Hello,

We hire out farm machinery and want to add a crop-spraying drone to the fleet: about 2,000 a year across our branches. Hirers are often first-time pilots. The machines get hard landings and careless handling, and they come back caked in mud and spray residue.

It must lift 20 kg of liquid in a 20 L tank and deliver at least 8 L/min. Hirers spray everything from fine fungicide to coarse weedkiller, including wettable powders, so droplet size must be adjustable in flight. The swath should be at least 4 m. With a full tank it must fly for 5 minutes and still land with a fifth of its charge.

It has to run on the battery packs we already stock: 13 cells, 48.1 V, 20 Ah, 6.7 kg. The case of a pack is 189 x 139 mm in plan and 304 mm tall. It goes in from above and rests on four side guides, 199.2 mm across, whose feet are 197 mm above its base.

In the field it may span 3.2 m at most, because many of our customers take off from farm tracks. For transport it must fit a space 0.9 m wide and 1.3 m long in a pick-up, and be ready to fly again without tools. Two people lift it, so keep it under 35 kg with a battery and no liquid. Tank and pumps must also come off without tools, for cleaning and storage.

We wash returns with a strong hose, so it must meet IP66. Our mechanics must be able to change a damaged blade with hand tools.

The maker builds light farm equipment. They can pay for tooling at this volume, but they have no composite lay-up shop, and assembly is by hand.

Regards,
Fleet purchasing

## Design

**What a full tank asks of the air**

1. *Weight and thrust.* I budget 28 kg with battery and 20 kg of liquid. That is 48 x 9.81 = 471 N in hover. Full thrust is set at 2 x 440 = 880 N, or 1.87 times the weight, for gusts and hard stops.

2. *Two large rotors.* One rotor of the same disc area would be 1.69 m across and would need a tail rotor beyond its disc, plus a swashplate. Four would be 0.84 m each and need no tilting, but the hirer would open four arms, and we would service four motors and eight blades. Two rotors of 1,194 mm leave two arms to open. Their shafts stand 1,600 mm apart, so the tips pass 406 mm apart and the satellite antennas stand between the discs.

3. *Hover power.* Each rotor lifts 235 N through 1.12 m² of disc. The air moves at √(235 / (2 x 1.2 x 1.12)) = 9.4 m/s, which takes 2.2 kW at the ideal, or 10 N m at 2,100 rpm. With blade drag I expect about 13 N m. The outrunner gives 15 N m continuously and 24 at peak. Full thrust needs an estimated 23, so that margin is thin and the torque must be measured on a test stand.

**Steering by tilting the motors**

4. *Tilt instead of blade pitch.* Rotor speed gives climb and roll. Tilting both motors the same way gives pitch, and opposite ways gives yaw. A swashplate on each rotor would do the same with many more small joints in mud and residue. The range is ±30°.

5. *Servo below the pivot.* A cradle hung straight on a servo would put the rotor's thrust and side moments on the servo's output bearing. Here two 6901 bearings, 70 mm between centres, carry them. The servo lies 43 mm lower and turns the cradle through a crank and two links at 45 mm radius. Thrust passes through the tilt axis, so it asks no steady torque.

6. *The price of a rigid hub.* The blades have no teeter hinge, so at full tilt rate and speed they would shake the servo with an estimated 29 N m twice a turn. Its motor gives 10 N m rated and 20 peak; its gears are specified for 35 N m alternating and 55 peak. The motor shaft would see an estimated 57 N m. The M8 hub bolt clamps the bell on a 28 mm collar with 16 kN, which gapes only at about 16,000 x 4.4 mm = 70 N m. At 437 MPa in its thread this stainless bolt must be of class 80, which the model doesn't name yet. Torque tightening can leave the preload a quarter low, and 0.75 x 70 = 53 N m is too little. The moment grows with tilt rate times rotor speed, so above the hover's 2,100 rpm the flight computer slows the tilt, from 150° a second to 112 at the full 2,800. That holds the moment to 57 x 2,100 / 2,800 = 43 N m; hard stops take longer.

**Arms that fold but can't let go in flight**

7. *Arm tube.* With no lay-up shop, the arm is 50.8 x 1.6 mm tube in 6061-T6. Full thrust acts 549 mm beyond the root fitting: 440 x 0.549 = 242 N m. Over a section modulus of 2,950 mm³ that is 82 MPa, against a yield near 275. Cycled from rest it is ±41, against a fatigue strength near 97.

8. *Hinge.* The moment there is 440 x 0.666 = 293 N m. If the 12 mm pin takes it all through bushes 80 mm apart, each bears 3.7 kN, or 34 MPa. The arm swings back 76° and brings the motors to 411 mm apart.

9. *Lock.* At 30° of tilt the rotor tries to fold its arm with 440 x sin 30° x 0.659 = 145 N m. A screw knob would hold this, but a hirer can leave it half done. A lever with a jaw draws a roller past dead centre instead, with 2.6 kN at about 73 mm, or 190 N m. A sprung hook on the lever catches a pin on the arm. An eccentric sleeve sets the draw.

**Spray that suits powder and fine mist**

10. *Spinning discs, not nozzles.* A nozzle ties droplet size to flow, and powder can block it. A 62 mm disc sets droplet size by its speed. At 5 L/min and 16,000 rpm it needs 0.083 kg/s x 1,676 rad/s x 0.031² m² = 0.134 N m; its motor gives 0.15. Whether the 0.016 left covers air drag and friction is to be measured. The discs hang under the rotors, about 1.5 m apart, so the downwash carries the spray.

11. *Booms.* They swing up by hand for packing. Six disc springs give 6 N m of friction, against 1.3 from the boom's weight.

12. *Peristaltic pumps.* Diaphragm pumps have valves that powder can hold open. In these pump heads only a tube touches the liquid, though the relief and anti-drip valves still need rinsing. Each pump moves about 10 mL a turn: 5 L/min at 500 rpm. Its gear motor gives 0.9 N m rated and 1.8 peak. A relief valve opens at 1.5 bar if a line is blocked.

**A body built round the pack, a payload that drops away**

13. *Frame.* Two cast side frames stand 200 mm apart, which leaves 0.4 mm beside each of the pack's guides. The guides rest on ledges, so the plug carries no weight.

14. *Payload module.* Tank, pumps and landing loops form one unit on two nylon rails and two aluminium bars. Four toggle clips, two self-sealing couplings and one plug free it. Full, the module weighs about 26 kg, so at full thrust it pulls 26 x 880 / 48 = 477 N. The clips hold 750 N each.

**Leads and hoses through a folding joint**

15. Each arm carries two 16 mm² supply leads, a signal harness and an 8 mm hose. The leads and the harness pass behind the hinge pin, so folding slackens them. The hose passes ahead of it, in a free bow. Slit rubber seals close round leads whose plugs are already on. The motor controller sits under a finned lid at the arm's outer end, so its three phase leads stay short.

**How the pieces are made**

- Side frames, shoulders, arm roots, heads, motor base and bell: die-cast A380 with draft, machined only at seats and holes.
- Beams, payload bars, tilt block and boom tubes: 6063-T6 extrusions, sawn and machined; the beams and bars are thick only where they are tapped.
- Levers, hooks, clamps, cranks, cheeks and links: laser-cut plate. All are flat, and most serve both sides turned over.
- Rails, knuckles, handles and pump bodies: moulded PA6-GF30. Blades: PBT-GF30, which stays stiff when wet.
- Tank: rotomoulded HDPE, 3 mm thick, with filler necks welded on.
- Flat seals and gaskets: die-cut EPDM, solid or foam.
- Bought: battery, motor kits, servos, pump and disc motors, radars, camera, antennas, bearings, valves, clips and connectors.

**Order of assembly, and what comes off again**

1. Join cross beam, side frames and tail beam; add shoulders, nose with radars, and flight computer.
2. Build each arm: root, tube, head, controller, tilt drive, motor, boom. Shrink the sleeves over the phase plugs before the end cover goes on.
3. Pin the arms to the shoulders; fit levers and hooks.
4. Plug the supply leads into the battery socket and push it home; fit deck, hood and handles.
5. Build the payload module and clip it on.
6. Fit propellers, then the battery and its latch.

To change a blade, a mechanic takes off the upper clamp plate: two M8 bolts and two M6 screws.

**Verdict against the brief**

- Lift 20 kg: calculated thrust is enough, 880 N against 471, but lasting torque isn't shown. If the machine comes out at 32 kg empty, hover takes about 13 x 52 / 48 = 14 N m of the motors' continuous 15, so their heat is to be tested. The 20 L volume is to be checked by filling.
- 8 L/min: 10 by displacement; to be tested with thick mixtures.
- Adjustable droplets: met in principle by disc speed; sizes to be tested.
- 4 m swath: to be tested.
- 5 minutes with a fifth left: 20 Ah x 0.8 / 150 A = 6.4 min, on an estimated hover current; to be tested. At 32 kg empty, 150 x (52 / 48)^1.5 = 169 A, plus 15 for discs and pumps, leaves 5.2 min, so weight must be held down.
- Stocked pack: met for nominal size and seat; its play between the frames, its plug and the latch's hole are to be checked on a sample.
- Span 3.2 m: met, 2.79 m.
- Packed 0.9 x 1.3 m: met, under 0.8 x 1.15 m with arms, booms and blades folded.
- Ready without tools: met, as levers, booms and blades move by hand.
- Payload off without tools: clips, couplings and plug need none, but it stays open until the stand is drawn.
- Under 35 kg: to be tested. 28 kg is the budget. Aluminium arms and castings may bring it nearer 32, so the first machine must be weighed.
- IP66: to be tested. The tilt tower is open to rain and relies on a 12 mm drain, as mud can block one of 6 mm, which has a quarter of the area; the motors rely on varnish and sealed bearings. The phase plugs' shrouds don't keep water out, and sealed plugs would need a larger end cover, so a glue-lined sleeve is shrunk over each pair and 7 mm of the lead at either end. A mechanic who unplugs a motor cuts the sleeves off and shrinks on new ones. The battery socket still needs a seal, and a cover for washing without the pack.
- Blade change with hand tools: met for access; how to balance a rotor with one new blade is to be worked out.
- Hard landings: to be tested.
- 2,000 a year: the processes suit it, but the hours of hand assembly are still to be added up.

Open points, on which the buyer has yet to answer: losing one rotor means losing the aircraft, the airframe needs a stand once the payload and its legs are off, and the tilt drives have no brake, so unpowered rotors can drop to their stops (whether to add one is undecided). As the first can kill, the flight computer stops the other rotor at once and keeps the aircraft away from the pilot, whose remote reports its position, and, except to take off from a cleared track or land on it, from the field's edge; some crop stays unsprayed. The distance is still to be worked out from height, speed and the time in which the stopped rotor runs down, and until then the safety of people nearby is missed. The stand comes with each machine and carries both beams. Its feet are 1 m apart and reach from 0.3 m ahead of the opened motors to 0.65 m behind them. A base of 1 x 0.95 m is too wide for the pick-up, so the stand folds flat without tools and travels on edge beside the packed machine, in the 0.9 - 0.8 = 0.1 m left there. Even if all the weight lay in the motors, one arm open and one folded would bring its centre (800 - 205) / 2 = 298 mm aside, and both folded 565 mm back, so it can't tip under its own weight. A person who leans on an opened motor could still tip it, so the arms are folded before it goes on. The stand, that distance and the computer's rotor stop and keep-away functions aren't in the model below, and all hold up its release.

design.py (build123d, millimetres) builds the pieces and their assembly, and ends with product, the parts list, where each made piece names the folder of its shop programs. Its other words: bodies: what moves as one, the first standing still; joins: how the copies of a body hold; joints: a tree, each at 0 in the pose drawn; stops: copies that meet at the end of a range; loops: pins that close a linkage; springs: their two ends; cables: drawn only; order: each copy with the way it comes from, and how far; show: about six seconds of the product at work; yearly: how many are made in a year; spec: the ratings, loads, sizes and flows of such a product; drives: what moves each axis; tools: tool points with their payload; balances: it walks, flies, swims or balances; tolerances: datums, sizes and fits that matter, by piece. Part 1 of 5:

FILE: design.py
"""Twin-rotor spraying drone, 20 L. The arms lie along x (+x is the aircraft's left), the nose points to -y.
Pieces of the centre body and the payload are drawn in the aircraft's frame, all others in the frame of their joint."""
import math
from collections import defaultdict, namedtuple
from functools import cache

from build123d import *


# ---- Axes
MOTOR_X, TILT_Z, TILT_RANGE = 800, 705, 30
HINGE_X, HINGE_Y, HINGE_Z = 141, -98, 415
SWEEP, RISE, FOLD = 9, 15.8, 76  # the arm in plan, in elevation, and its swing to the tail
PROP_R, BLADE_PIVOT, PROP_PITCH = 597, 55, 457
PROP_ANGLE = {"left": 104, "right": 74}
BOOM_U, BOOM_DROP, BOOM_BACK, BOOM_OUT = 520, 69, 29, 4.5
BOOM_SKEW, BOOM_SET = 33, 24  # the pivot faces outward and lies inboard of the boom, which clears frame and tank when it is raised and the arm folds
BOOM_FOLD = 90

# ---- Centre frame
FRAME_X, FRAME_T, FRAME_RIM = 100, 3, 109
BEAM_FRONT, BEAM_REAR, BEAM_LOW, BEAM_STEP, BEAM_TOP, BEAM_WALL = -161, -40, 353, 364, 426, 2
TAIL_FRONT, TAIL_REAR, TAIL_TOP = 146, 171, 450
SHOULDER_PORTS = [(-124, 360), (-100, 360), (-78, 360), (-90, 418)]
DOWEL_PORTS, DOWEL_D, SHOULDER_FOOT = SHOULDER_PORTS[::3], 8, 7  # hollow dowels round two of these screws; the thickness of the flange
DOWEL_POSITION = 0.04  # the zone within which their seats are reamed
SHOULDER_GUSSETS = (-132, -112, -89)  # between the flange's screws
FRAME_PORTS = [(-152, 417), (-50, 416), (-50, 362)]
TAIL_PORTS, CREST_HALF, CREST_TOP = [(158.5, 373), (158.5, 441)], 62, 477
CABLE_WAY, HUB_WAY, COMPUTER_WAY, SENSOR_Y = (-104, 402), (66, -77), -105, -64
POLES_X, POLES_Z, PLUG_L, OUTLET_Z = (33, 13), 394, 26, 379  # an arm's plus and minus plugs and the auxiliary outlet, on the socket's back
FRAME_HOLE, HUB_HOLE, NOSE_HOLE, BOOM_HOLE, BOOM_WAY = 25, 16, 12, 15, -92  # for grommets
LOCATORS, LOCATOR_D = (-148, 160), 14  # cones on the payload's bars that enter the beams
SIDE_TOP = [(-66, 497, 3), (-22, 506, 12), (113, 458, 10), (TAIL_REAR, TAIL_TOP + 2, 6)]
PLATE_AT, PLATE_SIZE, PLATE_T = (50, 394), (78, 54), 1.52
NOSE_FLANGE, NOSE_END, NOSE_HALF, NOSE_TOP, NOSE_WAY = 5, -262, 48.5, 423, -205
DECK_Y, DECK_TOP, TOWER_TOP = (-94, -42), 466, 490
FOAM_T, FOAM_GAP, FOAM_W = 2, 1.4, 4  # the covers' gaskets: thickness, as squeezed between hard stops, and width
HOOD_WALL, HOOD_BASE, HOOD_NOSE = 2.2, 405, -274
HOOD_ROWS = [(-22, 46, 511), (-65, 48, 512), (-108, 50, 508), (-151, 51, 499), (-194, 52, 486), (-237, 52, 469), (-280, 51, 448)]  # y, half width, crown
HOOD_SKIRT = [(-300, 412), (-203, 412), (-201, 463), (-129, 484), (-92, 470), (-36, 496), (-26, 504), (0, 504)]  # the cheek's rear edge stands upright
HOOD_POSTS = [(-20, -58), (20, -58)]
COMPUTER_Y, COMPUTER_HALF, COMPUTER_T, CASE_FLANGE, COMPUTER_TOP, FIN_TOP = (-215, -95), 42, 3.04, 3, 456, 464
HUB_AT, HUB_SIZE, HUB_HOLES = (0, sum(DECK_Y) / 2, BEAM_TOP + 6), (116, 44), (52, 16)
DAMPER_D, DAMPER_H, DAMPER_STUD, DAMPER_AT = 10, 8, 5, (23, 30)  # evenly round the computer's middle: two on the beam, two on the nose
BASE_Z, VENT_AT, VENT_HOLE, VENT_PATCH = BEAM_TOP + DAMPER_H, (0, -200), 4, 10  # the barometer's static port looks down, under the hood
COAX_WAY, COAX_HOLE, BEAM_WAY, BEAM_HOLE = (90.5, -72), 5, 11.5, 19  # through the deck, and through the beam to the computer
FLIGHT_AT, FLIGHT_SIZE, FLIGHT_HOLES = (0, -155, BASE_Z + COMPUTER_T + 6), (72, 88), (32, 38)
HUB_PLUGS = {"left arm": (39, -16), "right arm": (-39, -16), "payload": (40, 6), "supply": (-40, 6), "flight": (-18, -16)}
FLIGHT_PLUGS = {"hub": -18, "obstacle radar": -5, "terrain radar": 5, "camera": 18}
RTK_SOCKET, RADIO_SOCKETS = (22, 31), {"left": (27, -13), "right": (13, -33)}  # for the coax on the flight board, each as on the left side
COAX_X, SEAL_T, BOARD_T = (9.5, 13.5), 3, 1.6
BATTERY_HALF, BATTERY_Y, BATTERY_Z = 94.5, (3, 142), (148, 452)
BATTERY_GUIDES, BATTERY_SEAT, BATTERY_RAMP = (22, 100), 345, 20  # its four guides stand on ledges of the side frames
PLUNGER_Z, PLUNGER_D, PLUNGER_PIN = 407, 12, 6  # the battery's latch
RADAR_AT, RADAR_D, RADAR_HALF = (-318, 394), 90, 77
RTK_AT, RTK_SEAT, RTK_TOP = (166, -160), 450, 535
RADIO_Y, RADIO_TOP = -62, 559
LATCH_X, LATCH_Z, LATCH_SCREWS = 101, 377, (-10, -28)
HANDLE_END, HANDLE_TOP = (119, 53), 501
HANDLE_SCREW, HANDLE_SEAT, HANDLE_EYE = (51, 455), 123.5, 11  # the tail's screw, the face under its head, and the boss round it
HOLDER_U, HOLDER_SCREWS = 217, (-48, -30)

# ---- Arm
TUBE_D, TUBE_WALL, TUBE_U = 50.8, 1.6, (30, 572)
ROOT_D, COLLAR_D, ROOT_END, ROOT_BOLT, ROOT_BOSS = 58, 62, 122, 56, 1.5
PIN_D, CHEEK_Z, SHOULDER_Z, HINGE_PLAY = 12, (377.5, 466.5), (371.6, 472.4), 0.1  # the play under and over the root
SOCKET_PLAY, HEX_DEPTH = 0.3, 6  # round the stock tube, filled by the glue; of the sockets that hold the pins while their nuts are turned
SHOULDER_BACK, SHOULDER_FRONT, SADDLE_U = -70, -136, 88
LEVER_PIVOT, HOOK_PIVOT, CATCH_AT, LEVER_T, LINK_T = (-14, 40), (52, 31), (41, -14), 9.53, 4.76
LEVER_PIN, HOOK_PIN, CATCH_D, LEVER_THROW = (14, 10), (10, 8), 8, 0.8  # the sleeves' diameters and lengths; the lever's is eccentric
CAM_AT, CAM_D, CAM_W, CAM_SEAT, CAM_STUD, PAST_CENTRE = (33, 24), 16, 11, -0.6, 14, 2  # the roller on the arm's root, which the lever's jaw draws forward
STOP_PIN, STOP_HOLE, STOP_REACH, STOP_ANGLE = 3, 5.5, 12, 20  # the hook's stop
LEVER_OPEN, HOOK_OPEN = 95.5, 10.5
SLEEVE_D, SLEEVE_L = 57, 34
HEAD_U, HEAD_HALF, HEAD_RIM, HEAD_WALL = 482, 32, 29, 3.5
HEAD_BOLTS, SINK_SCREWS = (505, 556), (514, 590)
TUBE_SLEEVE, BULKHEAD_U, BULKHEAD_T, PHASE_W, SERVO_LEAD = (8, 50), 619, 6, 2, (8, -10)
DRAIN_U, DRAIN_D = BULKHEAD_U + 10, 12  # lets the rain out of the open tower, at the bulkhead's foot
TOWER_X, TOWER_HALF, TOWER_RIM = (758, 848), 35, 645
SINK_U, SINK_TOP, SINK_FINS = (484, 622), 48.5, 57.5
TUBE_SEAL_U, TUBE_SEAL_T, TUBE_PLUG_U, FLOOR_WAYS = 486, 4, 44, [(596, 0), (582, 12)]  # the last for the hose and the atomiser's lead
DRIVER_AT, DRIVER_SIZE, DRIVER_HOLES, DRIVER_T = (553, 0, 40.1), (130, 48), (60, 19.5), 2
DRIVER_PLUGS, DRIVER_PHASES, DRIVER_POWER, DRIVER_ROWS = 579, 590, 611, 16
DRIVER_SOCKETS, BRIDGE_U, FET_H, PEDESTAL = {"harness": -18, "atomiser": -2, "servo": 15}, (531.5, 585.5), 0.95, 1.4
POWER_W, HOSE_W, HARNESS_AT = 9, -9, (-15, -10)  # where the leads lie in the tube
PLUG_WAYS = {"upper lead": (8, 11, 8), "lower lead": (11, 0, 8), "hose": (-11, -5, 8), "harness": (4, -11, 4)}  # the leads pass behind the hinge's pin, so that folding slackens them
SLIT, SEAL_SQUEEZE, BOOM_PLUG = 0.2, 0.3, (15, 46, -322)  # the seals' slits, which their squeeze shuts; the atomiser's connector: diameter, length, and its place in the boom
PHASE_HOLE, POWER_HOLE = 4.6, 5.8  # for leads of 10 and 16 mm2

# ---- Tilt drive, about the tilt axis
BLOCK_HALF, BLOCK_BOLTS = 38, [(-30, -73), (30, -73)]
SERVO_Z, CRANK_R, SERVO_PORTS = -43, 45, [(-25, -24.5), (25, -24.5), (-25, -61.5), (25, -61.5)]
CHEEK_X, CHEEK_T, CHEEK_TOP, CHEEK_SCREW = 39.05, 9.53, 22, 15
CHEEK_DOWELS = [(x * (CHEEK_X + CHEEK_T / 2), y * 22) for x in (-1, 1) for y in (-1, 1)]
SERVO_D, STANDOFF, TOWER_SEAT, TOWER_LEDGE = 44, 12, 31.8, -80  # the block's bore for the servo; the tower's milled half width and the ledge on which the block stands
CRANK_T, COVER_X = 6.35, (50, 81, 91)
PHASE_PLUGS, PHASE_PLUG_L, PHASE_GRIP = [(76.5, 12 * k, -76) for k in (-1, 0, 1)], 44, 7  # behind the end cover; the last is the length of lead that a plug's sleeve grips at either end

# ---- Motor, from the underside of its base
MOTOR_D, STATOR_D, STATOR_Z, SLOTS, POLES, WINDOWS = 148, 136, (13, 40), 36, 42, 30
SHAFT_D, BEARING_Z, STATOR_SCREWS, CAP_SCREWS = 17, (5, 33), 36, 24
MOTOR_LEADS, LEAD_WINDOW = [(56.5, -4.6), (64, 0), (56.5, 4.6)], (51, 70, -11, 11, 4)
BELL_TOP, HUB_SCREWS, CLAMP_POST = 56, (15, 22), 16
HUB_BORE, HUB_COLLAR, HUB_PILOT, HUB_WASHER = 14, (28, 49), (22, 3), (8.4, 21, 4)  # the shaft's seat, its collar's diameter and top, the propeller's pilot, and the washer on it
RELIEF_R, RELIEF_DEPTH = 0.5, 0.2  # the round grooves in which the shaft's ground faces run out at its collar, and the depth of the journal's
STATOR_SEAT, TURNING_STOCK = (46, 16), 0.5  # diameter and height
LOWER_T, UPPER_T, BLADE_T, WASHER_T, BLADE_BUSH, CONING, CAMBER = 7.94, 4.76, 16, 1, 19, 2.3, 0.05
EYE_D, EYE_BUSH, EYE_BORE, BALANCE_AT = 46, 20, 14, (37, 8.8)
STRAP_R, STRAP_GAP, STRAP_WEB, STRAP_END = 15.6, 2.6, 3.2, (29, 13.5)  # a groove from below parts the eye's wall into two straps under one web
BLADE_ROWS = [(62, 20.8, 20.8, 4), (84, 21, 29, 5.2), (110, 23, 44, 5.8), (140, 27, 69, 6.4), (175, 29, 79, 6.4), (230, 29, 72, 6.4), (300, 27, 64, 6.4), (380, 25, 55, 6.2), (460, 22, 46, 5.2), (530, 18, 38, 4.1), (570, 15, 32, 3.4), (588, 7, 28, 2.7), (PROP_R, -6, 24, 2.2)]  # radius, ahead of and behind the pivot line, thickness
FAIRING_ROWS = [(3, 22.6, 8, -8), (20, 20.8, 8, -8), (29, 18, 8.6, -7.6), (33, 15.2, 8.8, -7.3), (42, 13.2, 8.8, -6.2), (62, 8.6, 8.8, -1.5), (82, 3, 8.2, 4.6)]  # station, half width, top, bottom
FAIRING_ROOM = [(2, 9.8, 5), (20, 10.1, 5), (32, 10.1, 5.5), (42, 8.7, 5.8), (62, 5.1, 5.8), (78, 2, 2)]  # station, half width, ceiling
BLADE_SWING = (-102, 124)
WIND_UP, WIND_UP_R = 1.8, (140, 230)  # the moulded pitch is steeper by what spin and lift twist out of it; the radii between which this sets in

# ---- Boom, about its pivot
BOOM_W, BOOM_H, BOOM_WALL, BOOM_Z = 36, 44, 1.3, (-330, -30)
KNUCKLE_Y, BARREL_D = -20.65, 54
BRACKET_LEAN, BRACKET_SCREWS = 27, [(1, -21), (19, -8)]
STOP_R, STOP_W, STOP_ARC, FRICTION_RING, KNUCKLE_HUB, BARREL_WALL = 15.5, 5, 40, (40, 47), 7.4, 5.5
BOOM_SPRINGS, SPRING_H = 6, 1  # disc springs in series, as fitted
ATOMISER_Z, DISC_Z, DISC_D, DISC_RIBS = (-392, -300), -420, 62, 24
FOOT_R, SKIRT_TOP, SKIRT_WALL, GALLERY_Z, NOZZLE_D, FEED_D = 19.4, -378, 2.4, -401, 14, 7
WEEP_D, WEEP_Z = 3, SKIRT_TOP + 3  # they drain the atomiser's housing, whichever side lies low

# ---- Payload
BAR, BAR_WALL, BAR_TAPPED, BAR_HALF, EAR_X = 25.4, 1.6, 5, 131, 60
RAIL_X, RAIL_Z, RAIL_HALF, RAIL_DEPTH, RAIL_WALL, HAUNCH = 116, 322.6, 16, 15, 3, (33, -142)
KNEE_HALF, KNEE_WALL, KNEE_RIB = 26, 4, 3.8  # where the rail widens and bends down to a leg
EAR_WALLS = (90, 95)
LEG_D, LEG_WALL, LEG_BEND = 25.4, 1.5, 51
LOOP = [(122, -176, 302), (250, -446, 12.7), (310, -250, 12.7), (205, -105, 85), (205, 25, 85), (305, 180, 12.7), (213, 520, 12.7), (140, 226, 308)]
SOCKET_L, SOCKET_BOLTS, BOLT_SEATS, LEG_START = 72, (24, 60), (24, 21.5), 12
TANK_R, TANK_WALL, TANK_LOW, TANK_SADDLE = 10, 3, 97.7, 304
TANK_BELT = [(150, -198), (237, -153), (237, 70), (228, 120), (146, 135)]
BELT_Z, BELT_SLOPE = 268, 0.19  # the parting line at y = 0, rising to the tail
BAY_X, BAY_Y, BAY_WAIST = 108, -11, 8
NECK_AT, NECK_TILT, NECK_D, CAP_D = (199, 78, 336), 25, 90, 120
FILLER_D, FILLER_DEPTH, WELD_R = 60, 6, 40  # the neck is spin-welded on a land 10 wide, all within the tank's flat
NECK_FLAT = [(-60, -50), (-60, 46), (42, -46), (42, 22), (24, 42)]
NECK_H, NECK_FOOT, NECK_PITCH, NECK_CORE, NECK_THREAD = 19, 2.5, 2, 87.9, (6, 14.5)  # M90 x 2
GASKET_T, GASKET_SQUEEZE, BREATHER_Y, BREATHER_HOLE = 3, 1, 12, 6
PORT_D, PORT_PLUG, SEAL_BORE, SEAL_FLANGE, SEAL_L = 24, 20, 19, 2, 6  # the seal's wall of 2.5 is squeezed to 2
TANK_SCREWS = (-110, -40, 30, 100)
PUMP_AT, TRACK_R, ROLLER_D, ROLLER_R, HOSE_D, PUMP_H = (120, 175), 34, 14, 22.9, 14.3, 34  # the rollers squeeze the tube's two walls by 13%
PUMP_SCREWS, PUMP_PLATE_T = [(-40, 0), (24, -40), (24, 40)], 3.04
CARRIER_Z, ROLLER_PIN, ROLLER_BUSH = 7.6, 6, (10, 16)
HOSE_R, HOSE_Z, HOSE_END, BARB_L = TRACK_R - HOSE_D / 2, 23, 56, 12
ELBOW = 8  # from a barb's root to the corner
BOX_Z, BOX_SIZE, BOX_H, BOX_HOLES = 235, (64, 56), 42, (26, 22)  # high enough for its plugs and their wires
BOX_PLUGS, SOCKET_THREAD = {"left pump": (21, 0), "right pump": (-21, 0), "harness": (0, 15), "level": (0, -17)}, 16
PLATE_HALF, PLATE_FLANGE, COUPLING_L = 62, 18, 52
STAY_FOOT, STAY_Z, STAY_EYE, STAY_SCREWS = 77, (222, 264), 8, [(88, 230), (88, 256)]  # the stays from the pump plate to the rear legs
RELIEF_PORT, EAR_CLIP, UNION_L = 7.5, (6, 0.6), 12  # the relief valve's stems; the clip's width and thickness; the hoses' nuts
GUARD = [(76, -142, 351), (76, -188, 351), (42, -214, 272)]
GUARD_D, GUARD_BEND = 11.112, 17

# ---- Standard parts
PITCH = {3: 0.5, 4: 0.7, 5: 0.8, 6: 1, 8: 1.25, 10: 1.5, 12: 1.5}  # M12 is the fine thread of the index plunger
CLEAR = {2.9: 3.4, 3: 3.4, 4: 4.5, 4.2: 4.5, 5: 5.5, 6: 6.6, 8: 9}
HEADS = {"ISO4762": {3: (5.5, 3), 4: (7, 4), 5: (8.5, 5), 6: (10, 6), 8: (13, 8)}, "ISO7380": {3: (5.7, 1.65), 4: (7.6, 2.2), 5: (9.5, 2.75), 6: (10.5, 3.3), 8: (14, 4.4)},
         "TAPPING": {2.9: (5.5, 2.4), 4.2: (8, 3.5)}}
NUTS = {5: (8, 4.7, 6.2), 8: (13, 6.8, 9.2), 10: (16, 8.4, 11.4)}
BEARINGS = {6003: (17, 22.8, 35, 10), 6901: (12, 15.8, 24, 6)}


# ======== Features
CUT, KEEP, ASIDE = Mode.SUBTRACT, Mode.INTERSECT, Mode.PRIVATE
X, Y, Z = Vector(1, 0, 0), Vector(0, 1, 0), Vector(0, 0, 1)


def tan(degrees):
    return math.tan(math.radians(degrees))


def polar(r, degrees):
    return r * math.cos(math.radians(degrees)), r * math.sin(math.radians(degrees))


def ring(r, count, start=0):
    return [polar(r, start + 360 * k / count) for k in range(count)]


def four(a, b, at=(0, 0)):
    return [(at[0] + i * a, at[1] + j * b) for i in (-1, 1) for j in (-1, 1)]


def rect(a0, a1, b0, b1, r=0):
    return [(a0, b0, r), (a1, b0, r), (a1, b1, r), (a0, b1, r)]


def twin(half):
    """A whole outline from its half on the positive side."""
    return half + [(-p[0], *p[1:]) for p in reversed(half) if p[0]]


def point(frame, x, y, z):
    return (frame * Pos(x, y, z)).position


def way(frame, v):
    return point(frame, *v) - frame.position


def sketch(points, axis="z", at=0, inset=0, frame=Location()):
    """A face across an axis, through corners (a, b) or (a, b, radius), drawn in by inset."""
    flat = [Vector(p[0], p[1]) for p in points]
    sense = math.copysign(1, sum(a.cross(b).Z for a, b in zip(flat, flat[1:] + flat[:1])))
    lift = {"x": lambda v: Vector(at, v.X, v.Y), "y": lambda v: Vector(v.X, at, v.Y), "z": lambda v: Vector(v.X, v.Y, at)}[axis]
    corners = []
    for k, p in enumerate(flat):
        a, b = (p - flat[k - 1]).normalized(), (flat[(k + 1) % len(flat)] - p).normalized()
        p = p + (Z.cross(a) + Z.cross(b)) * (sense * inset / (1 + a.dot(b)))
        turn = math.atan2(a.cross(b).Z, a.dot(b))
        if len(points[k]) > 2 and points[k][2]:
            r = max(points[k][2] - inset * sense * math.copysign(1, turn), 0.3)
            reach = r * math.tan(abs(turn) / 2)
            corners.append([p - a * reach, p + (b - a).normalized() * (r / math.cos(turn / 2) - r), p + b * reach])
        else:
            corners.append([p])
    edges = []
    for here, there in zip(corners, corners[1:] + corners[:1]):
        if len(here) == 3:
            edges.append(Edge.make_three_point_arc(*map(lift, here)))
        if (here[-1] - there[0]).length > 1e-5:
            edges.append(Edge.make_line(lift(here[-1]), lift(there[0])))
    return frame * Face(Wire(edges))


def pad(points, axis, start, end, draft=0, inset=0, frame=Location(), mode=Mode.ADD):
    """Extrudes an outline along an axis from start to end, leaning in by the draft."""
    face = sketch(points, axis, start, inset, frame)
    if draft:
        return loft([face, sketch(points, axis, end, inset + abs(end - start) * tan(draft), frame)], ruled=True, mode=mode)
    return extrude(face, amount=abs(end - start), dir=way(frame, {"x": X, "y": Y, "z": Z}[axis] * (end - start)), mode=mode)


def hollow(points, axis, start, end, draft, inset, blend=0.8):
    """Cuts a drafted pocket whose floor blends into its walls."""
    pocket = pad(points, axis, start, end, draft, inset, mode=ASIDE)
    add(pocket.fillet(blend, end_edges(pocket, getattr(Axis, axis.upper()), last=end > start)), mode=CUT)


def turned(profile, frame=Location(), mode=Mode.ADD):
    """Revolves an outline of (radius, height) about the frame's z."""
    return revolve(sketch(profile, "y", frame=frame), Axis(frame.position, way(frame, Z)), mode=mode)


def post(at, along, d, length, draft=0, mode=Mode.ADD):
    """A round boss or bore from a point, narrowing by the draft."""
    return turned([(0, 0), (d / 2, 0), (d / 2 - length * tan(draft), length), (0, length)], Plane(at, z_dir=along).location, mode)


def tube(bore, outside, z0, z1, edge=0):
    """The half section of a ring, with chamfered outer edges."""
    r = outside / 2
    return [(bore / 2, z0), *([(r - edge, z0), (r, z0 + edge), (r, z1 - edge), (r - edge, z1)] if edge else [(r, z0), (r, z1)]), (bore / 2, z1)]


def end_edges(part, axis, last=True):
    return part.faces().sort_by(axis)[-1 if last else 0].outer_wire().edges()


Bore = namedtuple("Bore", "at along d depth kind lead", defaults=["clear", 0])  # kind: clear, pilot, tap, ream or spot (flat bottom); lead: the chamfer at its mouth


def bore_solid(b):
    """A tapped hole stands at its major diameter, over the tap drill's run-out and point."""
    r, core = b.d / 2, (b.d - PITCH[b.d]) / 2 if b.kind == "tap" else b.d / 2
    run_out = [(core, b.depth), (core, b.depth + 2 * PITCH[b.d])] if b.kind == "tap" else []
    tip = (run_out[-1][1] if run_out else b.depth) + (0 if b.kind == "spot" else 0.6 * core)
    mouth = [(r + b.lead, 0), (r, b.lead)] if b.lead else [(r, 0)]
    return turned([(0, 0), *mouth, (r, b.depth), *run_out, (0, tip)], Plane(b.at, z_dir=b.along).location, ASIDE)


def drill(bores):
    if bores:
        add([bore_solid(b) for b in bores], mode=CUT)


# ======== Frames of the joints, on the left side
BODY = Location()
PIVOT = Pos(HINGE_X, HINGE_Y, HINGE_Z) * Rot(0, 0, SWEEP)
ARM = PIVOT * Rot(0, -RISE, 0)  # x along the tube
LOCK = Pos(point(ARM, SADDLE_U, 0, 0)) * Rot(0, 0, -1) * Rot(0, -RISE, 0) * Plane.YZ.location  # on the shoulder's end face
TILT = Pos(MOTOR_X, 0, TILT_Z)
MOTOR = TILT * Pos(0, 0, CHEEK_TOP)
BOOM = ARM * Pos(BOOM_U, 0, 0) * Rot(BOOM_BACK, 0, 0) * Pos(0, 0, -BOOM_DROP) * Rot(0, -BOOM_OUT, 0) * Rot(0, 0, BOOM_SKEW)  # z up the boom
KNUCKLE = BOOM * Pos(-BOOM_SET, 0, 0)  # y along the boom's pivot
HANDLE = Pos(HINGE_X, HINGE_Y, 0) * Rot(0, 0, math.degrees(math.atan2(HANDLE_END[1] - HINGE_Y, HANDLE_END[0] - HINGE_X)))
HANDLE_L = math.hypot(HANDLE_END[0] - HINGE_X, HANDLE_END[1] - HINGE_Y)
STOWED = point(PIVOT * Rot(0, 0, FOLD) * Rot(0, -RISE, 0), HOLDER_U, 0, 0)  # the sleeve of the folded arm
HOLDER = Pos(STOWED) * Rot(RISE, 0, 0)
NECK = Pos(NECK_AT) * Rot(0, NECK_TILT, 0)
PUMP = Plane((PUMP_AT[0], TAIL_REAR + PUMP_PLATE_T, PUMP_AT[1]), -X, Y).location  # its tube's ends point inboard
BOX = Plane((0, TAIL_REAR + PUMP_PLATE_T + FOAM_GAP, BOX_Z), X, Y).location
SUMP_LEAN = math.degrees(math.atan2(14, TANK_LOW + TANK_R + 5 - 48))
OUTLET, SENSOR_AT = Pos(0, -40, 48) * Rot(-90 - SUMP_LEAN, 0, 0) * Pos(0, -18, TANK_R), (0, SENSOR_Y, TANK_SADDLE)
NOSE_FACE = BEAM_FRONT - NOSE_FLANGE
BAR_Z, RAIL_ROOF = BEAM_STEP - BAR / 2, RAIL_Z + RAIL_HALF - RAIL_WALL - 0.25
BLADE_Z = BELL_TOP + LOWER_T + WASHER_T + BLADE_T / 2
CLAMP_Z = BELL_TOP + LOWER_T + BLADE_BUSH
LINK_X = -CHEEK_X - CHEEK_T
SIDES = ("left", "right")

Copy = namedtuple("Copy", "piece label side body place")
Screw = namedtuple("Screw", "place d length through into side deeper")
COPIES, SCREWS = [], []


def facing(at, out):
    return Plane(at, z_dir=out).location


def across(place, flip="y"):
    """The same place on the right side, for a piece that is symmetric in, or mirrored in, its own axis flip."""
    x, z = (Vector(-v.X, v.Y, v.Z) for v in (way(place, X), way(place, Z)))
    return Plane((-place.position.X, place.position.Y, place.position.Z), -x if flip == "x" else x, -z if flip == "z" else z).location


def put(piece, *places, body="frame", label=None, side=None):
    COPIES.extend(Copy(piece, label or piece, side, f"{side} {body}" if side and body != "frame" else body, place) for place in places)


def pair(piece, *places, body="frame", label=None, flip="y", handed=False):
    for side in SIDES:
        put(f"{side.title()} {piece.lower()}" if handed else piece, *(p if side == "left" else across(p, flip) for p in places), body=body, label=label or piece, side=side)


def screw_size(size):
    d, length = size.split()[1].lstrip("M").split("x")
    return size.split()[0], float(d), float(length)


def screw_name(size):
    return {"ISO4762": "Cap screw ", "ISO7380": "Button screw ", "TAPPING": "Tapping screw "}[size.split()[0]] + size.split()[1]


SCREW_SIZES = set()


def fasten(label, size, frame, points, out, through, into=None, body="frame", sides=SIDES, deeper=0):
    """Screws with their heads on the points, and the holes that they need: clear through some pieces, tapped into one, deeper where the tap must run out."""
    SCREW_SIZES.add(size)
    for side in sides:
        for p in points:
            place = frame * facing(p, out)
            place = across(place) if side == "right" and sides == SIDES else place
            put(screw_name(size), place, body=body, label=label, side=side)
            SCREWS.append(Screw(place, *screw_size(size)[1:], through, into, side, deeper))


def holes(piece):
    """The holes that the screws need in a piece, in its own frame. A piece that serves on both sides has those of both."""
    name, found = next(c.piece for c in COPIES if piece in (c.piece, c.label)), {}
    for copy in (c for c in COPIES if c.piece == name):
        for s in SCREWS:
            if copy.side not in (None, s.side) or not {piece, copy.label} & {*s.through, s.into}:
                continue
            local = copy.place.inverse() * s.place
            at, along = local.position, -way(local, Z)
            if s.into is None and s.length > 8 * s.d:  # drilled from both sides
                bores = [Bore(at + along * start, along * sense, CLEAR[s.d], 0.42 * s.length) for start, sense in ((-0.3, 1), (s.length, -1))]
            elif piece != s.into:
                bores = [Bore(at - along * 0.3, along, CLEAR[s.d], min(s.length, 9 * s.d) + 0.3)]
            elif s.d in PITCH:
                reach = min(s.length, 3.5 * s.d)
                bores = [Bore(at + along * (s.length - reach), along, s.d, reach + 2 * PITCH[s.d] + s.deeper, "tap")]
            else:
                bores = [Bore(at, along, round(0.8 * s.d, 1), s.length + 0.5, "pilot")]
            for b in bores:
                found.setdefault(tuple(round(c, 1) for c in (*b.along, *b.at.cross(b.along), round(b.at.dot(b.along) / 100))), b)
    return list(found.values())


MIDDLE = (None,)
FRAME_OUT = FRAME_X + FRAME_T

# ---- Centre frame
for piece in ("Cross beam", "Tail beam", "Crest", "Nose", "Deck", "Deck gasket", "Hood", "Computer base", "Computer gasket", "Computer case", "Battery socket", "Obstacle radar", "Terrain radar", "Camera"):
    put(piece, BODY)
put("Battery", BODY, body="battery")
pair("Power plug", *(facing((x, BEAM_REAR, POLES_Z), -Y) for x in POLES_X))
LATCH_PIN = Plane((0, TAIL_REAR, PLUNGER_Z), X, Y).location
put("Plunger body", LATCH_PIN)
put("Plunger pin", LATCH_PIN, body="battery latch")
put("Hub board", Pos(HUB_AT))
put("Flight board", Pos(FLIGHT_AT))
put("Computer seal", *(Pos(0, COMPUTER_WAY, BASE_Z - SEAL_T) * Rot(0, 0, turn) for turn in (0, 180)))
put("Vent membrane", Pos(*VENT_AT, BASE_Z + COMPUTER_T))
pair("Beam grommet", Pos(BEAM_WAY, COMPUTER_WAY, BEAM_TOP))
pair("Coax grommet", Pos(*COAX_WAY, DECK_TOP))
for label, at, pitch in (("hub spacers", HUB_AT, HUB_HOLES), ("flight spacers", FLIGHT_AT, FLIGHT_HOLES)):
    put("Board spacer", *(Pos(x, y, at[2] - 6) for x, y in four(*pitch, at)), label=label)
pair("Side frame", BODY, handed=True)
pair("Shoulder", BODY, handed=True)
pair("Hollow dowel", *(facing((FRAME_X + FRAME_T / 2 - 4, *p), X) for p in DOWEL_PORTS))
pair("Frame grommet", facing((FRAME_X, *CABLE_WAY), -X))
pair("Hub grommet", Pos(*HUB_WAY, BEAM_TOP), label="beam grommets")
put("Grommet 12", facing((0, NOSE_WAY, BEAM_STEP + 1.6), -Z), label="Nose grommet")
pair("Handle", HANDLE, handed=True)
pair("Arm holder", HOLDER, handed=True)
pair("Name plate", Plane((FRAME_RIM, *PLATE_AT), Y, X).location)
pair("RTK antenna", Pos(*RTK_AT, RTK_SEAT) * Rot(1, 0, 0))
pair("Radio antenna", Pos(FRAME_X, RADIO_Y, 0))
fasten("frame screws", "ISO4762 M6x16", BODY, [(FRAME_OUT, *p) for p in FRAME_PORTS], X, ["Side frame"], "Cross beam")
fasten("tail screws", "ISO4762 M6x16", BODY, [(FRAME_OUT, *p) for p in TAIL_PORTS], X, ["Side frame"], "Tail beam")
fasten("crest screws", "ISO7380 M4x8", BODY, [(31, TAIL_FRONT + 14, TAIL_TOP + 2.9)], Z, ["Crest"], "Tail beam", deeper=2.2)
fasten("shoulder screws", "ISO4762 M6x25", BODY, [(FRAME_OUT + SHOULDER_FOOT + 0.05 + (y + 5 - SHOULDER_BACK) * tan(1), y, z) for y, z in SHOULDER_PORTS[:3]], X, ["Shoulder", "Side frame"], "Cross beam")
fasten("shoulder screws", "ISO4762 M6x25", BODY, [(FRAME_OUT + 6 + (SHOULDER_BACK + 5 - y) * tan(1.2), y, z) for y, z in SHOULDER_PORTS[3:]], X, ["Shoulder", "Side frame"], "Cross beam")
fasten("plate screws", "ISO7380 M3x6", BODY, [(FRAME_RIM + PLATE_T, *p) for p in four(33, 21, PLATE_AT)], X, ["Name plate"], "Side frame")
fasten("radio screws", "ISO7380 M4x10", BODY, [(FRAME_OUT, RADIO_Y + 8, z) for z in (474, 486)], X, ["Side frame"], "Radio antenna")
fasten("handle screw", "ISO7380 M5x20", BODY, [(HINGE_X, HINGE_Y, SHOULDER_Z[1] + 26)], Z, ["Handle"], "Hinge pin")
fasten("handle tail screw", "ISO7380 M5x22", BODY, [(HANDLE_SEAT, *HANDLE_SCREW)], X, ["Handle"], "Side frame", deeper=1.6)
fasten("holder screws", "TAPPING 4.2x13", HOLDER, [(FRAME_X - STOWED.X, 0, z) for z in HOLDER_SCREWS], -X, ["Side frame"], "Arm holder")
fasten("nose screws", "ISO4762 M5x12", BODY, [(x, NOSE_FACE, z) for x, z in four(82, 14, (0, 395))], -Y, ["Nose"], "Cross beam", sides=MIDDLE)
fasten("radar screws", "ISO4762 M4x12", BODY, [(x, NOSE_END + 3, z) for x, z in four(28, 13, (0, 394))], Y, ["Nose"], "Obstacle radar", sides=MIDDLE)
fasten("radar side screws", "ISO7380 M3x8", BODY, [(52, -236, 383)], X, ["Obstacle radar"], "Nose")
fasten("terrain screws", "ISO4762 M4x35", BODY, [(x, y, 316) for x, y in four(44, 12, (0, -288))], -Z, ["Terrain radar"], "Obstacle radar", sides=MIDDLE)
fasten("camera screws", "ISO7380 M4x10", BODY, [(x, -288, 313) for x in (-32, 32)], -Z, ["Camera"], "Terrain radar", sides=MIDDLE)
fasten("socket screws", "ISO4762 M5x12", BODY, [(x, BEAM_REAR + 6, 395) for x in (-54, 54)], Y, ["Battery socket"], "Cross beam", sides=MIDDLE)
fasten("hub screws", "ISO4762 M3x12", BODY, [(x, y, HUB_AT[2] + BOARD_T) for x, y in four(*HUB_HOLES, HUB_AT)], Z, [], "Cross beam", sides=MIDDLE)
DAMPERS = four(*DAMPER_AT, FLIGHT_AT)
put("Damper", *(Pos(*p, BEAM_TOP) for p in DAMPERS))
fasten("base screws", "ISO7380 M3x6", BODY, [(*p, BASE_Z + COMPUTER_T) for p in DAMPERS], Z, ["Computer base"], sides=MIDDLE)
fasten("flight screws", "ISO4762 M3x12", BODY, [(x, y, FLIGHT_AT[2] + BOARD_T) for x, y in four(*FLIGHT_HOLES, FLIGHT_AT)], Z, [], "Computer base", sides=MIDDLE)
CASE_SCREWS = four(36, 54, FLIGHT_AT)
fasten("case screws", "ISO7380 M3x8", BODY, [(x, y, BASE_Z + COMPUTER_T + FOAM_GAP + CASE_FLANGE) for x, y in CASE_SCREWS], Z, ["Computer case"], "Computer base", sides=MIDDLE)
DECK_SCREWS = [(x, -60) for x in (-78, 78)]
fasten("deck screws", "ISO7380 M4x8", BODY, [(x, y, BEAM_TOP + 2.5) for x, y in DECK_SCREWS], Z, ["Deck"], "Cross beam", sides=MIDDLE)
fasten("hood screws", "TAPPING 2.9x9.5", BODY, [(x, y, TOWER_TOP - 2.5) for x, y in HOOD_POSTS], -Z, ["Deck"], "Hood", sides=MIDDLE)
fasten("hood side screw", "ISO7380 M3x8", BODY, [(51.6, -236, 417.5)], X, ["Hood"], "Nose")

# ---- Arm hinge and lock
pair("Arm root", ARM, body="arm", handed=True)
pair("Hinge bush", facing((HINGE_X, HINGE_Y, CHEEK_Z[0] + 1 + HINGE_PLAY), -Z), facing((HINGE_X, HINGE_Y, CHEEK_Z[1] - 1 - HINGE_PLAY), Z), body="arm")
pair("Hinge pin", Pos(HINGE_X, HINGE_Y, SHOULDER_Z[1]))
pair("Washer M8", facing((HINGE_X, HINGE_Y, SHOULDER_Z[0]), -Z), label="hinge washer")
pair("Lock nut M8", facing((HINGE_X, HINGE_Y, SHOULDER_Z[0] - 1.6), -Z), label="hinge nut")
LEVER_TOP, HOOK_L = LEVER_T + 0.3, math.dist(CATCH_AT, HOOK_PIVOT)
JAW = Pos(*CATCH_AT) * Rot(0, 0, math.degrees(math.atan2(CATCH_AT[0] - HOOK_PIVOT[0], HOOK_PIVOT[1] - CATCH_AT[1])))  # y toward the hook's pivot
HOOK_EYE, CAM = JAW * Pos(0, HOOK_L), LOCK * Pos(*CAM_AT, CAM_SEAT)
HOOK_STOP = point(HOOK_EYE, *polar(STOP_REACH, STOP_ANGLE), 0)
HOOK_Z = LEVER_TOP + HOOK_PIN[1] - LINK_T - 0.1
pair("Lever", LOCK * Pos(0, 0, LEVER_T / 2 + 0.3), body="lever", flip="z")
pair("Hook", LOCK * Pos(0, 0, HOOK_Z + LINK_T / 2), body="hook", flip="z")
pair("Cam stud", CAM, body="arm")
pair("Cam roller", CAM, body="cam roller")
pair("Stop pin", LOCK * Pos(HOOK_STOP) * Pos(0, 0, LEVER_TOP - 7), body="lever")
pair("Hook spring", LOCK * HOOK_EYE * Pos(0, 0, LEVER_TOP), body="lever", handed=True)
pair("Lever sleeve", LOCK * Pos(*LEVER_PIVOT, 0), flip="x")
fasten("lever screw", "ISO7380 M8x25", LOCK, [(LEVER_PIVOT[0], LEVER_PIVOT[1] + LEVER_THROW, LEVER_PIN[1] + 3)], Z, [], "Shoulder")
for piece, z in (("Hook sleeve", 0), ("Washer M6", HOOK_PIN[1])):
    pair(piece, LOCK * Pos(*HOOK_PIVOT, LEVER_TOP + z), body="lever")
fasten("hook screw", "ISO7380 M6x18", LOCK, [(*HOOK_PIVOT, LEVER_TOP + HOOK_PIN[1] + 1.6)], Z, [], None, "lever")
CATCH = LOCK * Pos(*CATCH_AT, HOOK_Z - 0.5)
pair("Catch pin", CATCH, body="arm")

# ---- Arm
pair("Arm tube", ARM, body="arm")
pair("Arm sleeve", ARM * Pos(HOLDER_U, 0, 0), body="arm")
pair("Head", BODY, body="arm", handed=True)
pair("Heat sink", ARM, body="arm")
pair("Lamp lens", ARM, body="arm")
pair("Bulkhead", ARM * Pos(BULKHEAD_U, 0, 0) * Plane.YZ.location, body="arm", flip="z")
pair("Tube seal", ARM * Pos(TUBE_SEAL_U, 0, 0) * Plane.YZ.location, body="arm", flip="z")
pair("Tube plug", ARM * Pos(TUBE_PLUG_U, 0, 0) * Plane.YZ.location, body="arm", flip="z")
for piece, p, label in zip(("Grommet 12", "Boom grommet"), FLOOR_WAYS, ("hose grommet", "lead grommet")):
    pair(piece, ARM * facing((*p, -HEAD_HALF), -Z), body="arm", label=label)
pair("Sink gasket", ARM, body="arm")
pair("Driver board", ARM * Pos(DRIVER_AT), body="arm")
pair("Thermal pad", ARM, body="arm")
fasten("root bolt", "ISO7380 M5x8", ARM, [(ROOT_BOLT, ROOT_D / 2 + ROOT_BOSS, 0)], Y, ["Arm tube"], "Arm root", "arm")
fasten("head bolts", "ISO4762 M5x70", ARM, [(u, 0.3 - HEAD_HALF, 0) for u in HEAD_BOLTS], -Y, ["Head"], None, "arm")
pair("Tube sleeve", *(ARM * facing((u, -TUBE_SLEEVE[1] / 2, 0), Y) for u in HEAD_BOLTS), body="arm")
pair("Lock nut M5", *(ARM * facing((u, HEAD_HALF - 0.3, 0), Y) for u in HEAD_BOLTS), body="arm", label="head nuts")
for end in (-1, 1):
    fasten("sink screws", "ISO7380 M4x8", ARM, [(u, end * HEAD_HALF, 22) for u in SINK_SCREWS], Y * end, ["Head"], "Heat sink", "arm")
    fasten("block bolts", "ISO4762 M6x12", TILT, [(x, end * (TOWER_HALF - 0.1), z) for x, z in BLOCK_BOLTS], Y * end, ["Head"], "Tilt block", "arm")
fasten("driver screws", "ISO7380 M3x6", ARM, [(u, t, DRIVER_AT[2]) for u, t in four(*DRIVER_HOLES, DRIVER_AT)], -Z, [], "Heat sink", "arm")

# ---- Tilt drive
ALONG_X = Plane((0, 0, 0), Y, X).location  # a flat or round piece's z along the tilt axis
for piece in ("Tilt block", "Servo", "End cover"):
    pair(piece, TILT, body="arm")
pair("Servo output", TILT, body="crank")
pair("Phase plug", *(TILT * Pos(p) for p in PHASE_PLUGS), body="arm")
TILT_BEARINGS = [TILT * Pos(x, 0, 0) * ALONG_X for x in (-BLOCK_HALF, BLOCK_HALF - 6)]
for name, place in zip(("inner", "outer"), TILT_BEARINGS):
    pair("Tilt bearing outer ring", place, body="arm", label=name + " tilt bearing")
    pair("Tilt bearing inner ring", place, body="cradle", label=name + " tilt bearing")
pair("Tilt spacer", TILT * ALONG_X, body="cradle")
pair("Cheek bush", *(TILT * facing((x * CHEEK_X, 0, 0), X * -x) for x in (-1, 1)), body="cradle")
pair("Cheek dowel", *(MOTOR * Pos(*p, -6) for p in CHEEK_DOWELS), body="cradle")
pair("Tilt shaft", TILT * Pos(-LINK_X, 0, 0) * ALONG_X, body="cradle")
pair("Lock nut M10", TILT * facing((LINK_X, 0, 0), -X), body="cradle", label="tilt nut")
pair("Inner cheek", TILT * Pos(-CHEEK_X - CHEEK_T / 2, 0, 0) * ALONG_X, body="cradle", flip="z")
pair("Outer cheek", TILT * Pos(CHEEK_X + CHEEK_T / 2, 0, 0) * ALONG_X, body="cradle", flip="z")
pair("Crank", TILT * Pos(LINK_X + CRANK_T / 2, 0, SERVO_Z) * ALONG_X, body="crank", flip="z")
LINKS = {"front link": -CRANK_R, "rear link": CRANK_R}
for link, y in LINKS.items():
    pair("Link", TILT * Pos(LINK_X - 3, y, 0) * ALONG_X, body=link, label=link, flip="z")
    pair("Link bush", *(TILT * facing((LINK_X - 0.25, y, z), -X) for z in (0, SERVO_Z)), body=link, label=link + " bushes")
    pair("Shoulder screw 6x6", TILT * facing((LINK_X, y, 0), -X), body="cradle", label="link screws")
    pair("Shoulder screw 6x6", TILT * facing((LINK_X, y, SERVO_Z), -X), body="crank", label="link screws")
pair("Crank washer", TILT * facing((LINK_X, 0, SERVO_Z), -X), body="crank")
fasten("crank screw", "ISO7380 M6x12", TILT, [(LINK_X - 3, 0, SERVO_Z)], -X, [], "Servo output", "crank")
fasten("servo screws", "ISO4762 M4x12", TILT, [(BLOCK_HALF + 4, *p) for p in SERVO_PORTS[2:]], X, ["Servo"], "Tilt block", "arm")
pair("Standoff", *(TILT * facing((BLOCK_HALF + 4, *p), X) for p in SERVO_PORTS[:2]), body="arm")
fasten("cover screws", "ISO7380 M4x8", TILT, [(BLOCK_HALF + 4 + STANDOFF + 2.5, *p) for p in SERVO_PORTS[:2]], X, ["End cover"], None, "arm")

# ---- Motor and propeller
for piece in ("Motor base", "Stator", "Bearing cap", "Bearing spacer"):
    pair(piece, MOTOR, body="cradle")
pair("Motor grommet", MOTOR * Pos(0, 0, SEAL_T / 2), body="cradle")
for name, z in zip(("lower", "upper"), BEARING_Z):
    pair("Motor bearing outer ring", MOTOR * Pos(0, 0, z), body="cradle", label=name + " motor bearing")
    pair("Motor bearing inner ring", MOTOR * Pos(0, 0, z), body="rotor", label=name + " motor bearing")
for cheek, x in (("Inner cheek", -1), ("Outer cheek", 1)):
    fasten("cheek screws", "ISO4762 M5x12", MOTOR, [(x * (CHEEK_X + CHEEK_T / 2), y, 4) for y in (-CHEEK_SCREW, CHEEK_SCREW)], Z, ["Motor base"], cheek, "cradle")
fasten("stator screws", "ISO4762 M4x12", MOTOR, [(*p, 19) for p in ring(STATOR_SCREWS, 4, 45)], Z, ["Stator"], "Motor base", "cradle")
fasten("cap screws", "ISO7380 M3x6", MOTOR, [(*p, -2) for p in ring(CAP_SCREWS, 4)], -Z, ["Bearing cap"], "Motor base", "cradle")
ROTOR = {"left": MOTOR * Rot(0, 0, PROP_ANGLE["left"]), "right": Pos(-2 * MOTOR_X, 0, 0) * MOTOR * Rot(0, 0, PROP_ANGLE["right"])}
for side, rotor in ROTOR.items():
    for piece in ("Magnet ring", "Bell", "Motor shaft", "Circlip", "Motor spring", "Lower clamp", "Upper clamp"):
        put(piece, rotor, body="rotor", side=side)
    put("Hub washer", rotor * Pos(0, 0, BELL_TOP + HUB_PILOT[1]), body="rotor", side=side)
    fasten("hub bolt", "ISO4762 M8x20", rotor, [(0, 0, BELL_TOP + HUB_PILOT[1] + HUB_WASHER[2])], Z, [], "Motor shaft", "rotor", (side,))
    for k in (1, 2):
        half = rotor * Rot(0, 0, 180 * k)
        put(f"{side.title()} blade", half * Pos(BLADE_PIVOT, 0, BLADE_Z), body=f"blade {k}", label="Blade", side=side)
        put("Eye bush", half * Pos(BLADE_PIVOT, 0, BLADE_Z), body=f"blade {k}", side=side)
        put("Blade bush", half * Pos(BLADE_PIVOT, 0, BELL_TOP + LOWER_T), body="rotor", side=side)
        put("Clamp post", half * Pos(CLAMP_POST, 0, BELL_TOP + LOWER_T), body="rotor", side=side)
        put("Blade washer", half * Pos(BLADE_PIVOT, 0, BELL_TOP + LOWER_T), body="rotor", label="lower washers", side=side)
        put("Blade washer", half * Pos(BLADE_PIVOT, 0, BLADE_Z + BLADE_T / 2), body="rotor", label="upper washers", side=side)
        put("Blade spring", half * facing((BLADE_PIVOT, 0, BLADE_Z + BLADE_T / 2 + WASHER_T), Z), body="rotor", side=side)
        put("Wedge washer", half * Pos(BLADE_PIVOT, 0, CLAMP_Z + UPPER_T), body="rotor", side=side)
        fasten(f"balancing screw {k}", "TAPPING 4.2x9.5", half * Pos(BLADE_PIVOT, 0, BLADE_Z), [(BALANCE_AT[0], 0, BALANCE_AT[1])], Z, [], "Blade", f"blade {k}", (side,))
    fasten("clamp screws", "ISO4762 M5x16", rotor, [(*p, BELL_TOP + LOWER_T) for p in four(*HUB_SCREWS)], Z, ["Lower clamp"], "Bell", "rotor", (side,), deeper=2.1)
    fasten("blade bolts", "ISO4762 M8x35", rotor, [(x, 0, CLAMP_Z + UPPER_T + 2.5) for x in (-BLADE_PIVOT, BLADE_PIVOT)], Z, ["Upper clamp"], "Lower clamp", "rotor", (side,))
    fasten("post screws", "ISO4762 M6x30", rotor, [(x, 0, CLAMP_Z + UPPER_T) for x in (-CLAMP_POST, CLAMP_POST)], Z, ["Upper clamp"], "Lower clamp", "rotor", (side,), deeper=2)

# ---- Boom
BARREL_Y = (KNUCKLE_Y - 25, KNUCKLE_Y - 1)
pair("Boom bracket", KNUCKLE, body="arm", flip="x", handed=True)
pair("Pivot cap", KNUCKLE, body="arm", flip="x")
pair("Friction washer", KNUCKLE * facing((0, BARREL_Y[1], 0), Y), body="arm")
pair("Shoulder screw 8x16", KNUCKLE * facing((0, BARREL_Y[1], 0), Y), body="arm")
pair("Washer M8", KNUCKLE * facing((0, KNUCKLE_Y + KNUCKLE_HUB, 0), Y), body="arm", label="pivot washer")
for k in range(BOOM_SPRINGS):  # rim to rim, in pairs
    pair("Disc spring", KNUCKLE * facing((0, KNUCKLE_Y + KNUCKLE_HUB + 1.6 + (k // 2 * 2 + 1) * SPRING_H, 0), Y if k % 2 else -Y), body="arm", label=f"disc spring {k + 1}")
pair("Knuckle", KNUCKLE, body="boom", flip="x", handed=True)
for piece in ("Boom tube", "Atomiser housing", "Atomiser motor", "Skirt", "Drip valve"):
    pair(piece, BOOM, body="boom", flip="x")
pair("Boom grommet", BOOM * facing((0, BOOM_H / 2, BOOM_WAY), Y), body="boom", label="entry grommet")
pair("Atomiser plug", BOOM * Pos(0, 0, BOOM_PLUG[2]), body="boom")
for piece in ("Atomiser shaft", "Disc"):
    pair(piece, BOOM, body="disc", flip="x")

fasten("bracket screws", "ISO7380 M5x10", ARM, [(BOOM_U + u, t, HEAD_WALL - HEAD_HALF) for u, t in BRACKET_SCREWS], Z, ["Head"], "Boom bracket", "arm")
fasten("pivot cap screw", "ISO7380 M6x12", KNUCKLE, [(0, BARREL_Y[0] - 2.5, 0)], -Y, ["Pivot cap"], "Boom bracket", "arm")
fasten("knuckle screws", "TAPPING 4.2x13", BOOM, [(0, -BOOM_H / 2, z) for z in (-42, -66)], -Y, ["Boom tube"], "Knuckle", "boom")
fasten("atomiser screws", "ISO7380 M3x6", BOOM, [(x, 0, ATOMISER_Z[0]) for x in (-9.5, 9.5)], -Z, ["Atomiser housing"], "Atomiser motor", "boom")
for end in (-1, 1):
    fasten("housing screws", "TAPPING 2.9x9.5", BOOM, [(end * 20.25, 0, -316)], X * end, ["Atomiser housing"], "Boom tube", "boom")
fasten("valve screw", "TAPPING 2.9x9.5", BOOM, [(0, BOOM_H / 2 + 3, -268)], Y, ["Drip valve"], "Boom tube", "boom")
for p, out in zip(ring(FOOT_R + SKIRT_WALL + 0.15, 4, 45), ring(1, 4, 45)):
    fasten("skirt screws", "ISO7380 M3x5", BOOM, [(*p, SKIRT_TOP - 6)], out, ["Skirt"], "Atomiser housing", "boom")
fasten("disc screw", "ISO7380 M3x6", BOOM, [(0, 0, DISC_Z)], -Z, ["Disc"], "Atomiser shaft", "disc")

# ---- Payload
for piece in ("Tank", "Front bar", "Rear bar", "Guard", "Pump plate", "Strainer", "Level sensor"):
    put(piece, BODY)
put("Payload box", BOX)
put("Box gasket", BOX)
put("Payload board", BOX * Pos(0, 0, 8))
pair("Rail", BODY, handed=True)
pair("Landing loop", BODY, handed=True)
pair("Filler neck", NECK)
for piece in ("Filler cap", "Cap gasket"):
    pair(piece, NECK, body="cap")
for side, neck in zip(SIDES, (NECK, across(NECK))):
    put("Breather", neck * Pos(0, BREATHER_Y, NECK_H + 0.5), body="cap", side=side)
put("Port seal", OUTLET, label="outlet seal")
put("Port seal", Pos(SENSOR_AT), label="sensor seal")
pair("Tank nut", *(Pos(RAIL_X - 2, y, TANK_SADDLE) for y in TANK_SCREWS))
fasten("tank screws", "ISO4762 M5x12", BODY, [(RAIL_X - 2, y, TANK_SADDLE + 4) for y in TANK_SCREWS], Z, ["Rail"])
BAR_Y = {"Front bar": NOSE_FACE + BAR / 2, "Rear bar": TAIL_REAR - BAR / 2}
for (bar, y), locator in zip(BAR_Y.items(), LOCATORS):
    put("Locating cone", Pos(0, locator, BEAM_STEP))
    fasten("bar bolts", "ISO4762 M5x16", BODY, [(x, y, BEAM_STEP - BAR + BAR_WALL) for x in (RAIL_X, EAR_X)], Z, ["Rail", bar])
    pair("Washer M5", *(facing((x, y, RAIL_ROOF), -Z) for x in (RAIL_X, EAR_X)), label="bar washers")
    pair("Lock nut M5", *(facing((x, y, RAIL_ROOF - 1), -Z) for x in (RAIL_X, EAR_X)), label="bar nuts")
SOCKETS = [Plane(LOOP[a], Vector(LOOP[b]) - Vector(LOOP[a]), (Vector(LOOP[b]) - Vector(LOOP[a])).cross(Z).cross(Vector(LOOP[b]) - Vector(LOOP[a]))).location for a, b in ((0, 1), (-1, -2))]  # x down the leg
for socket, stayed in zip(SOCKETS, (None, SOCKET_BOLTS[1])):
    # done up only snug: they hold the tube in shear
    for u, seat in zip(SOCKET_BOLTS, BOLT_SEATS):
        use, stay = ("stay", PUMP_PLATE_T + 1) if u == stayed else ("leg", 0)
        fasten(use + " bolts", f"ISO7380 M5x{5 * math.ceil((2 * seat + stay + 7) / 5)}", socket, [(u, -seat, 0)], -Y, ["Rail", "Landing loop"])
        pair("Lock nut M5", socket * facing((u, seat + stay, 0), Y), label=use + " nuts")
pair("Washer M5", SOCKETS[1] * facing((SOCKET_BOLTS[1], BOLT_SEATS[1], 0), Y), label="stay washers")
STAY = Plane((0, TAIL_REAR + PUMP_PLATE_T, 0), -X, Y).location  # x inboard, y up
pair("Pump stay", STAY, flip="x", handed=True)
fasten("stay screws", "ISO4762 M5x16", STAY, [(-x, z, PUMP_PLATE_T) for x, z in STAY_SCREWS], Z, ["Pump stay", "Pump plate"])
pair("Lock nut M5", *(facing((x, TAIL_REAR, z), -Y) for x, z in STAY_SCREWS), label="plate nuts")
fasten("guard screws", "ISO7380 M5x12", BODY, [(x * GUARD[0][0], NOSE_FACE + BAR, GUARD[0][2]) for x in (-1, 1)], Y, ["Front bar"], "Guard", sides=MIDDLE)
LATCHES = {"front": Plane((LATCH_X, NOSE_FACE, LATCH_Z), -Z, -Y).location, "rear": Plane((LATCH_X - 16, TAIL_REAR, LATCH_Z), -Z, Y).location}
for (end, latch), above, below in zip(LATCHES.items(), ("Nose", "Tail beam"), BAR_Y):
    for piece in ("Latch base", "Latch lever", "Latch bail", "Latch keeper"):
        pair(piece, latch, label=f"{end} {piece.lower()}")
    fasten(end + " latch screws", "ISO7380 M3x6", latch, [(x, 0, 1.5) for x in LATCH_SCREWS], Z, [end + " latch base"], above, deeper=1)
    fasten(end + " keeper screws", "ISO7380 M3x6", latch, [(31, y, 1.5) for y in (-5, 5)], Z, [end + " latch keeper"], below, deeper=1)
fasten("pump plate screws", "ISO7380 M5x10", BODY, [(x, TAIL_REAR + PUMP_PLATE_T, BAR_Z) for x in (-54, -18, 18, 54)], Y, ["Pump plate"], "Rear bar", sides=MIDDLE)
for piece in ("Pump body", "Pump lid", "Pump motor", "Pump tube"):
    pair(piece, PUMP)
for piece in ("Pump shaft", "Roller carrier"):
    pair(piece, PUMP, body="pump")
SUCTION, DELIVERY = (PUMP * Plane((HOSE_END, y, HOSE_Z), out, X).location for y, out in ((-HOSE_R, -Y), (HOSE_R, Y)))
pair("Suction elbow", SUCTION)
pair("Delivery elbow", DELIVERY)
pair("Hose plug", DELIVERY * facing((0, 0, ELBOW), X))
pair("Relief valve", Pos(point(PUMP, HOSE_END + ELBOW, 0, HOSE_Z)))
pair("Hose clip", *(end * Pos(0, 0, -EAR_CLIP[0] - 0.5) * Rot(0, 0, turn) for end, turn in ((SUCTION, -90), (DELIVERY, 90))))
ROLLERS = [PUMP * Pos(*p, 0) for p in ring(ROLLER_R, 3)]
for k, place in enumerate(ROLLERS):
    pair("Roller", place, body=f"roller {k + 1}", label=f"roller {k + 1}")
    pair("Roller bush", place * Pos(0, 0, HOSE_Z - ROLLER_BUSH[1] / 2), body=f"roller {k + 1}", label=f"roller {k + 1} bush")
    pair("Roller pin", place * Pos(0, 0, CARRIER_Z), body="pump")
fasten("pump motor screws", "ISO4762 M4x12", PUMP, [(*p, 3) for p in ring(17, 4, 45)], Z, ["Pump body", "Pump plate"], "Pump motor")
fasten("lid screws", "ISO4762 M3x40", PUMP, [(*p, PUMP_H + 3) for p in PUMP_SCREWS], Z, ["Pump lid"], "Pump plate", deeper=0.6)
fasten("payload board screws", "TAPPING 2.9x9.5", BOX, [(*p, 8) for p in four(*BOX_HOLES)], -Z, [], "Payload box", sides=MIDDLE)
BOX_EARS = [(x * (BOX_SIZE[0] / 2 + 10), 0) for x in (-1, 1)]
fasten("box screws", "ISO7380 M3x8", BOX, [(*p, 3) for p in BOX_EARS], Z, ["Payload box"], "Pump plate", sides=MIDDLE)
put("Hub grommet", *(BOX * Pos(*BOX_PLUGS[f"{side} pump"], BOX_H) for side in SIDES), label="box grommets")
put("Grommet 12", BOX * Pos(*BOX_PLUGS["level"], BOX_H), label="level grommet")
for piece, z in (("Harness socket", 0), ("Harness plug", 0), ("Panel nut", -5.2)):
    put(piece, BOX * Pos(*BOX_PLUGS["harness"], BOX_H + z))


# ======== Centre frame
def ported(outer, void, ports, boss=11.5, d=5):
    """An extruded section: one void, and screw ports in bosses on its wall."""
    with BuildSketch() as section:
        add(sketch(outer))
        add(sketch(void), mode=CUT)
        with Locations(*ports):
            Circle(boss / 2)
            Circle(d / 2, mode=CUT)
        add(sketch(outer), mode=KEEP)
    return Plane.YZ * section.sketch.face()


@cache
def cross_beam_section():
    outer = [(BEAM_FRONT, BEAM_STEP, 1), (-136, BEAM_STEP, 1), (-136, BEAM_LOW, 2), (BEAM_REAR, BEAM_LOW, 2), (BEAM_REAR, BEAM_TOP, 2), (BEAM_FRONT, BEAM_TOP, 2)]
    t = BEAM_WALL
    wall = lambda face, inward, *strips: [(face + inward * deep, z + dz) for z in strips for deep, dz in ((t, -7), (5.5, -4.5), (5.5, 4.5), (t, 7))]  # thick only where it is tapped
    roof = [(y, BEAM_TOP - deep) for y, deep in ((-94, 3.6), (-96, t), (-119, t), (-121, 3.6), (-129, 3.6), (-131, t), (-147, t), (-150, 3.6))]
    void = [(BEAM_FRONT + t, BEAM_STEP + t, 2), (-133.5, BEAM_STEP + t, 2), (-133.5, 360, 1), (-124, 360), (-124, BEAM_LOW + t), (-54, BEAM_LOW + t, 1), (BEAM_REAR - t, 364, 2), *wall(BEAM_REAR, -1, 395), (BEAM_REAR - t, 412, 2),
            (-52, BEAM_TOP - 3.6, 2), *roof, (BEAM_FRONT + 5.5, 415), *wall(BEAM_FRONT, 1, 381, 409)[-3::-1]]
    return ported(outer, void, SHOULDER_PORTS + FRAME_PORTS)


def dowel_seats(x, inward, d):
    return [Bore((x, *p), inward, d, 3.5, "ream", 0.3) for p in DOWEL_PORTS]


def damper_holes(on_beam):
    return [Bore((x, y, BEAM_TOP + 0.2), -Z, 3, DAMPER_STUD + 1.5, "tap") for x, y in DAMPERS if (y > BEAM_FRONT) == on_beam]


def cross_beam_holes():
    """Ways that pass the plugs of the power leads at the rear, of the harnesses on top and of the nose's cables in front; seats for the dowels and the payload's cone."""
    ways = [Bore((0, BEAM_REAR, OUTLET_Z), -Y, 15, 6), Bore((0, BEAM_FRONT, RADAR_AT[1]), Y, 22, 7), Bore((0, LOCATORS[0], BEAM_STEP), Z, LOCATOR_D + 0.5, 6)]
    for s in (-1, 1):
        ways += [Bore((s * x, BEAM_REAR, POLES_Z), -Y, 16, 6) for x in POLES_X] + [Bore((s * HUB_WAY[0], HUB_WAY[1], BEAM_TOP), -Z, HUB_HOLE, 5), Bore((s * BEAM_WAY, COMPUTER_WAY, BEAM_TOP), -Z, BEAM_HOLE, 5)]
        ways += dowel_seats(s * FRAME_X, X * -s, DOWEL_D - 0.02)
    return holes("Cross beam") + ways + damper_holes(True)
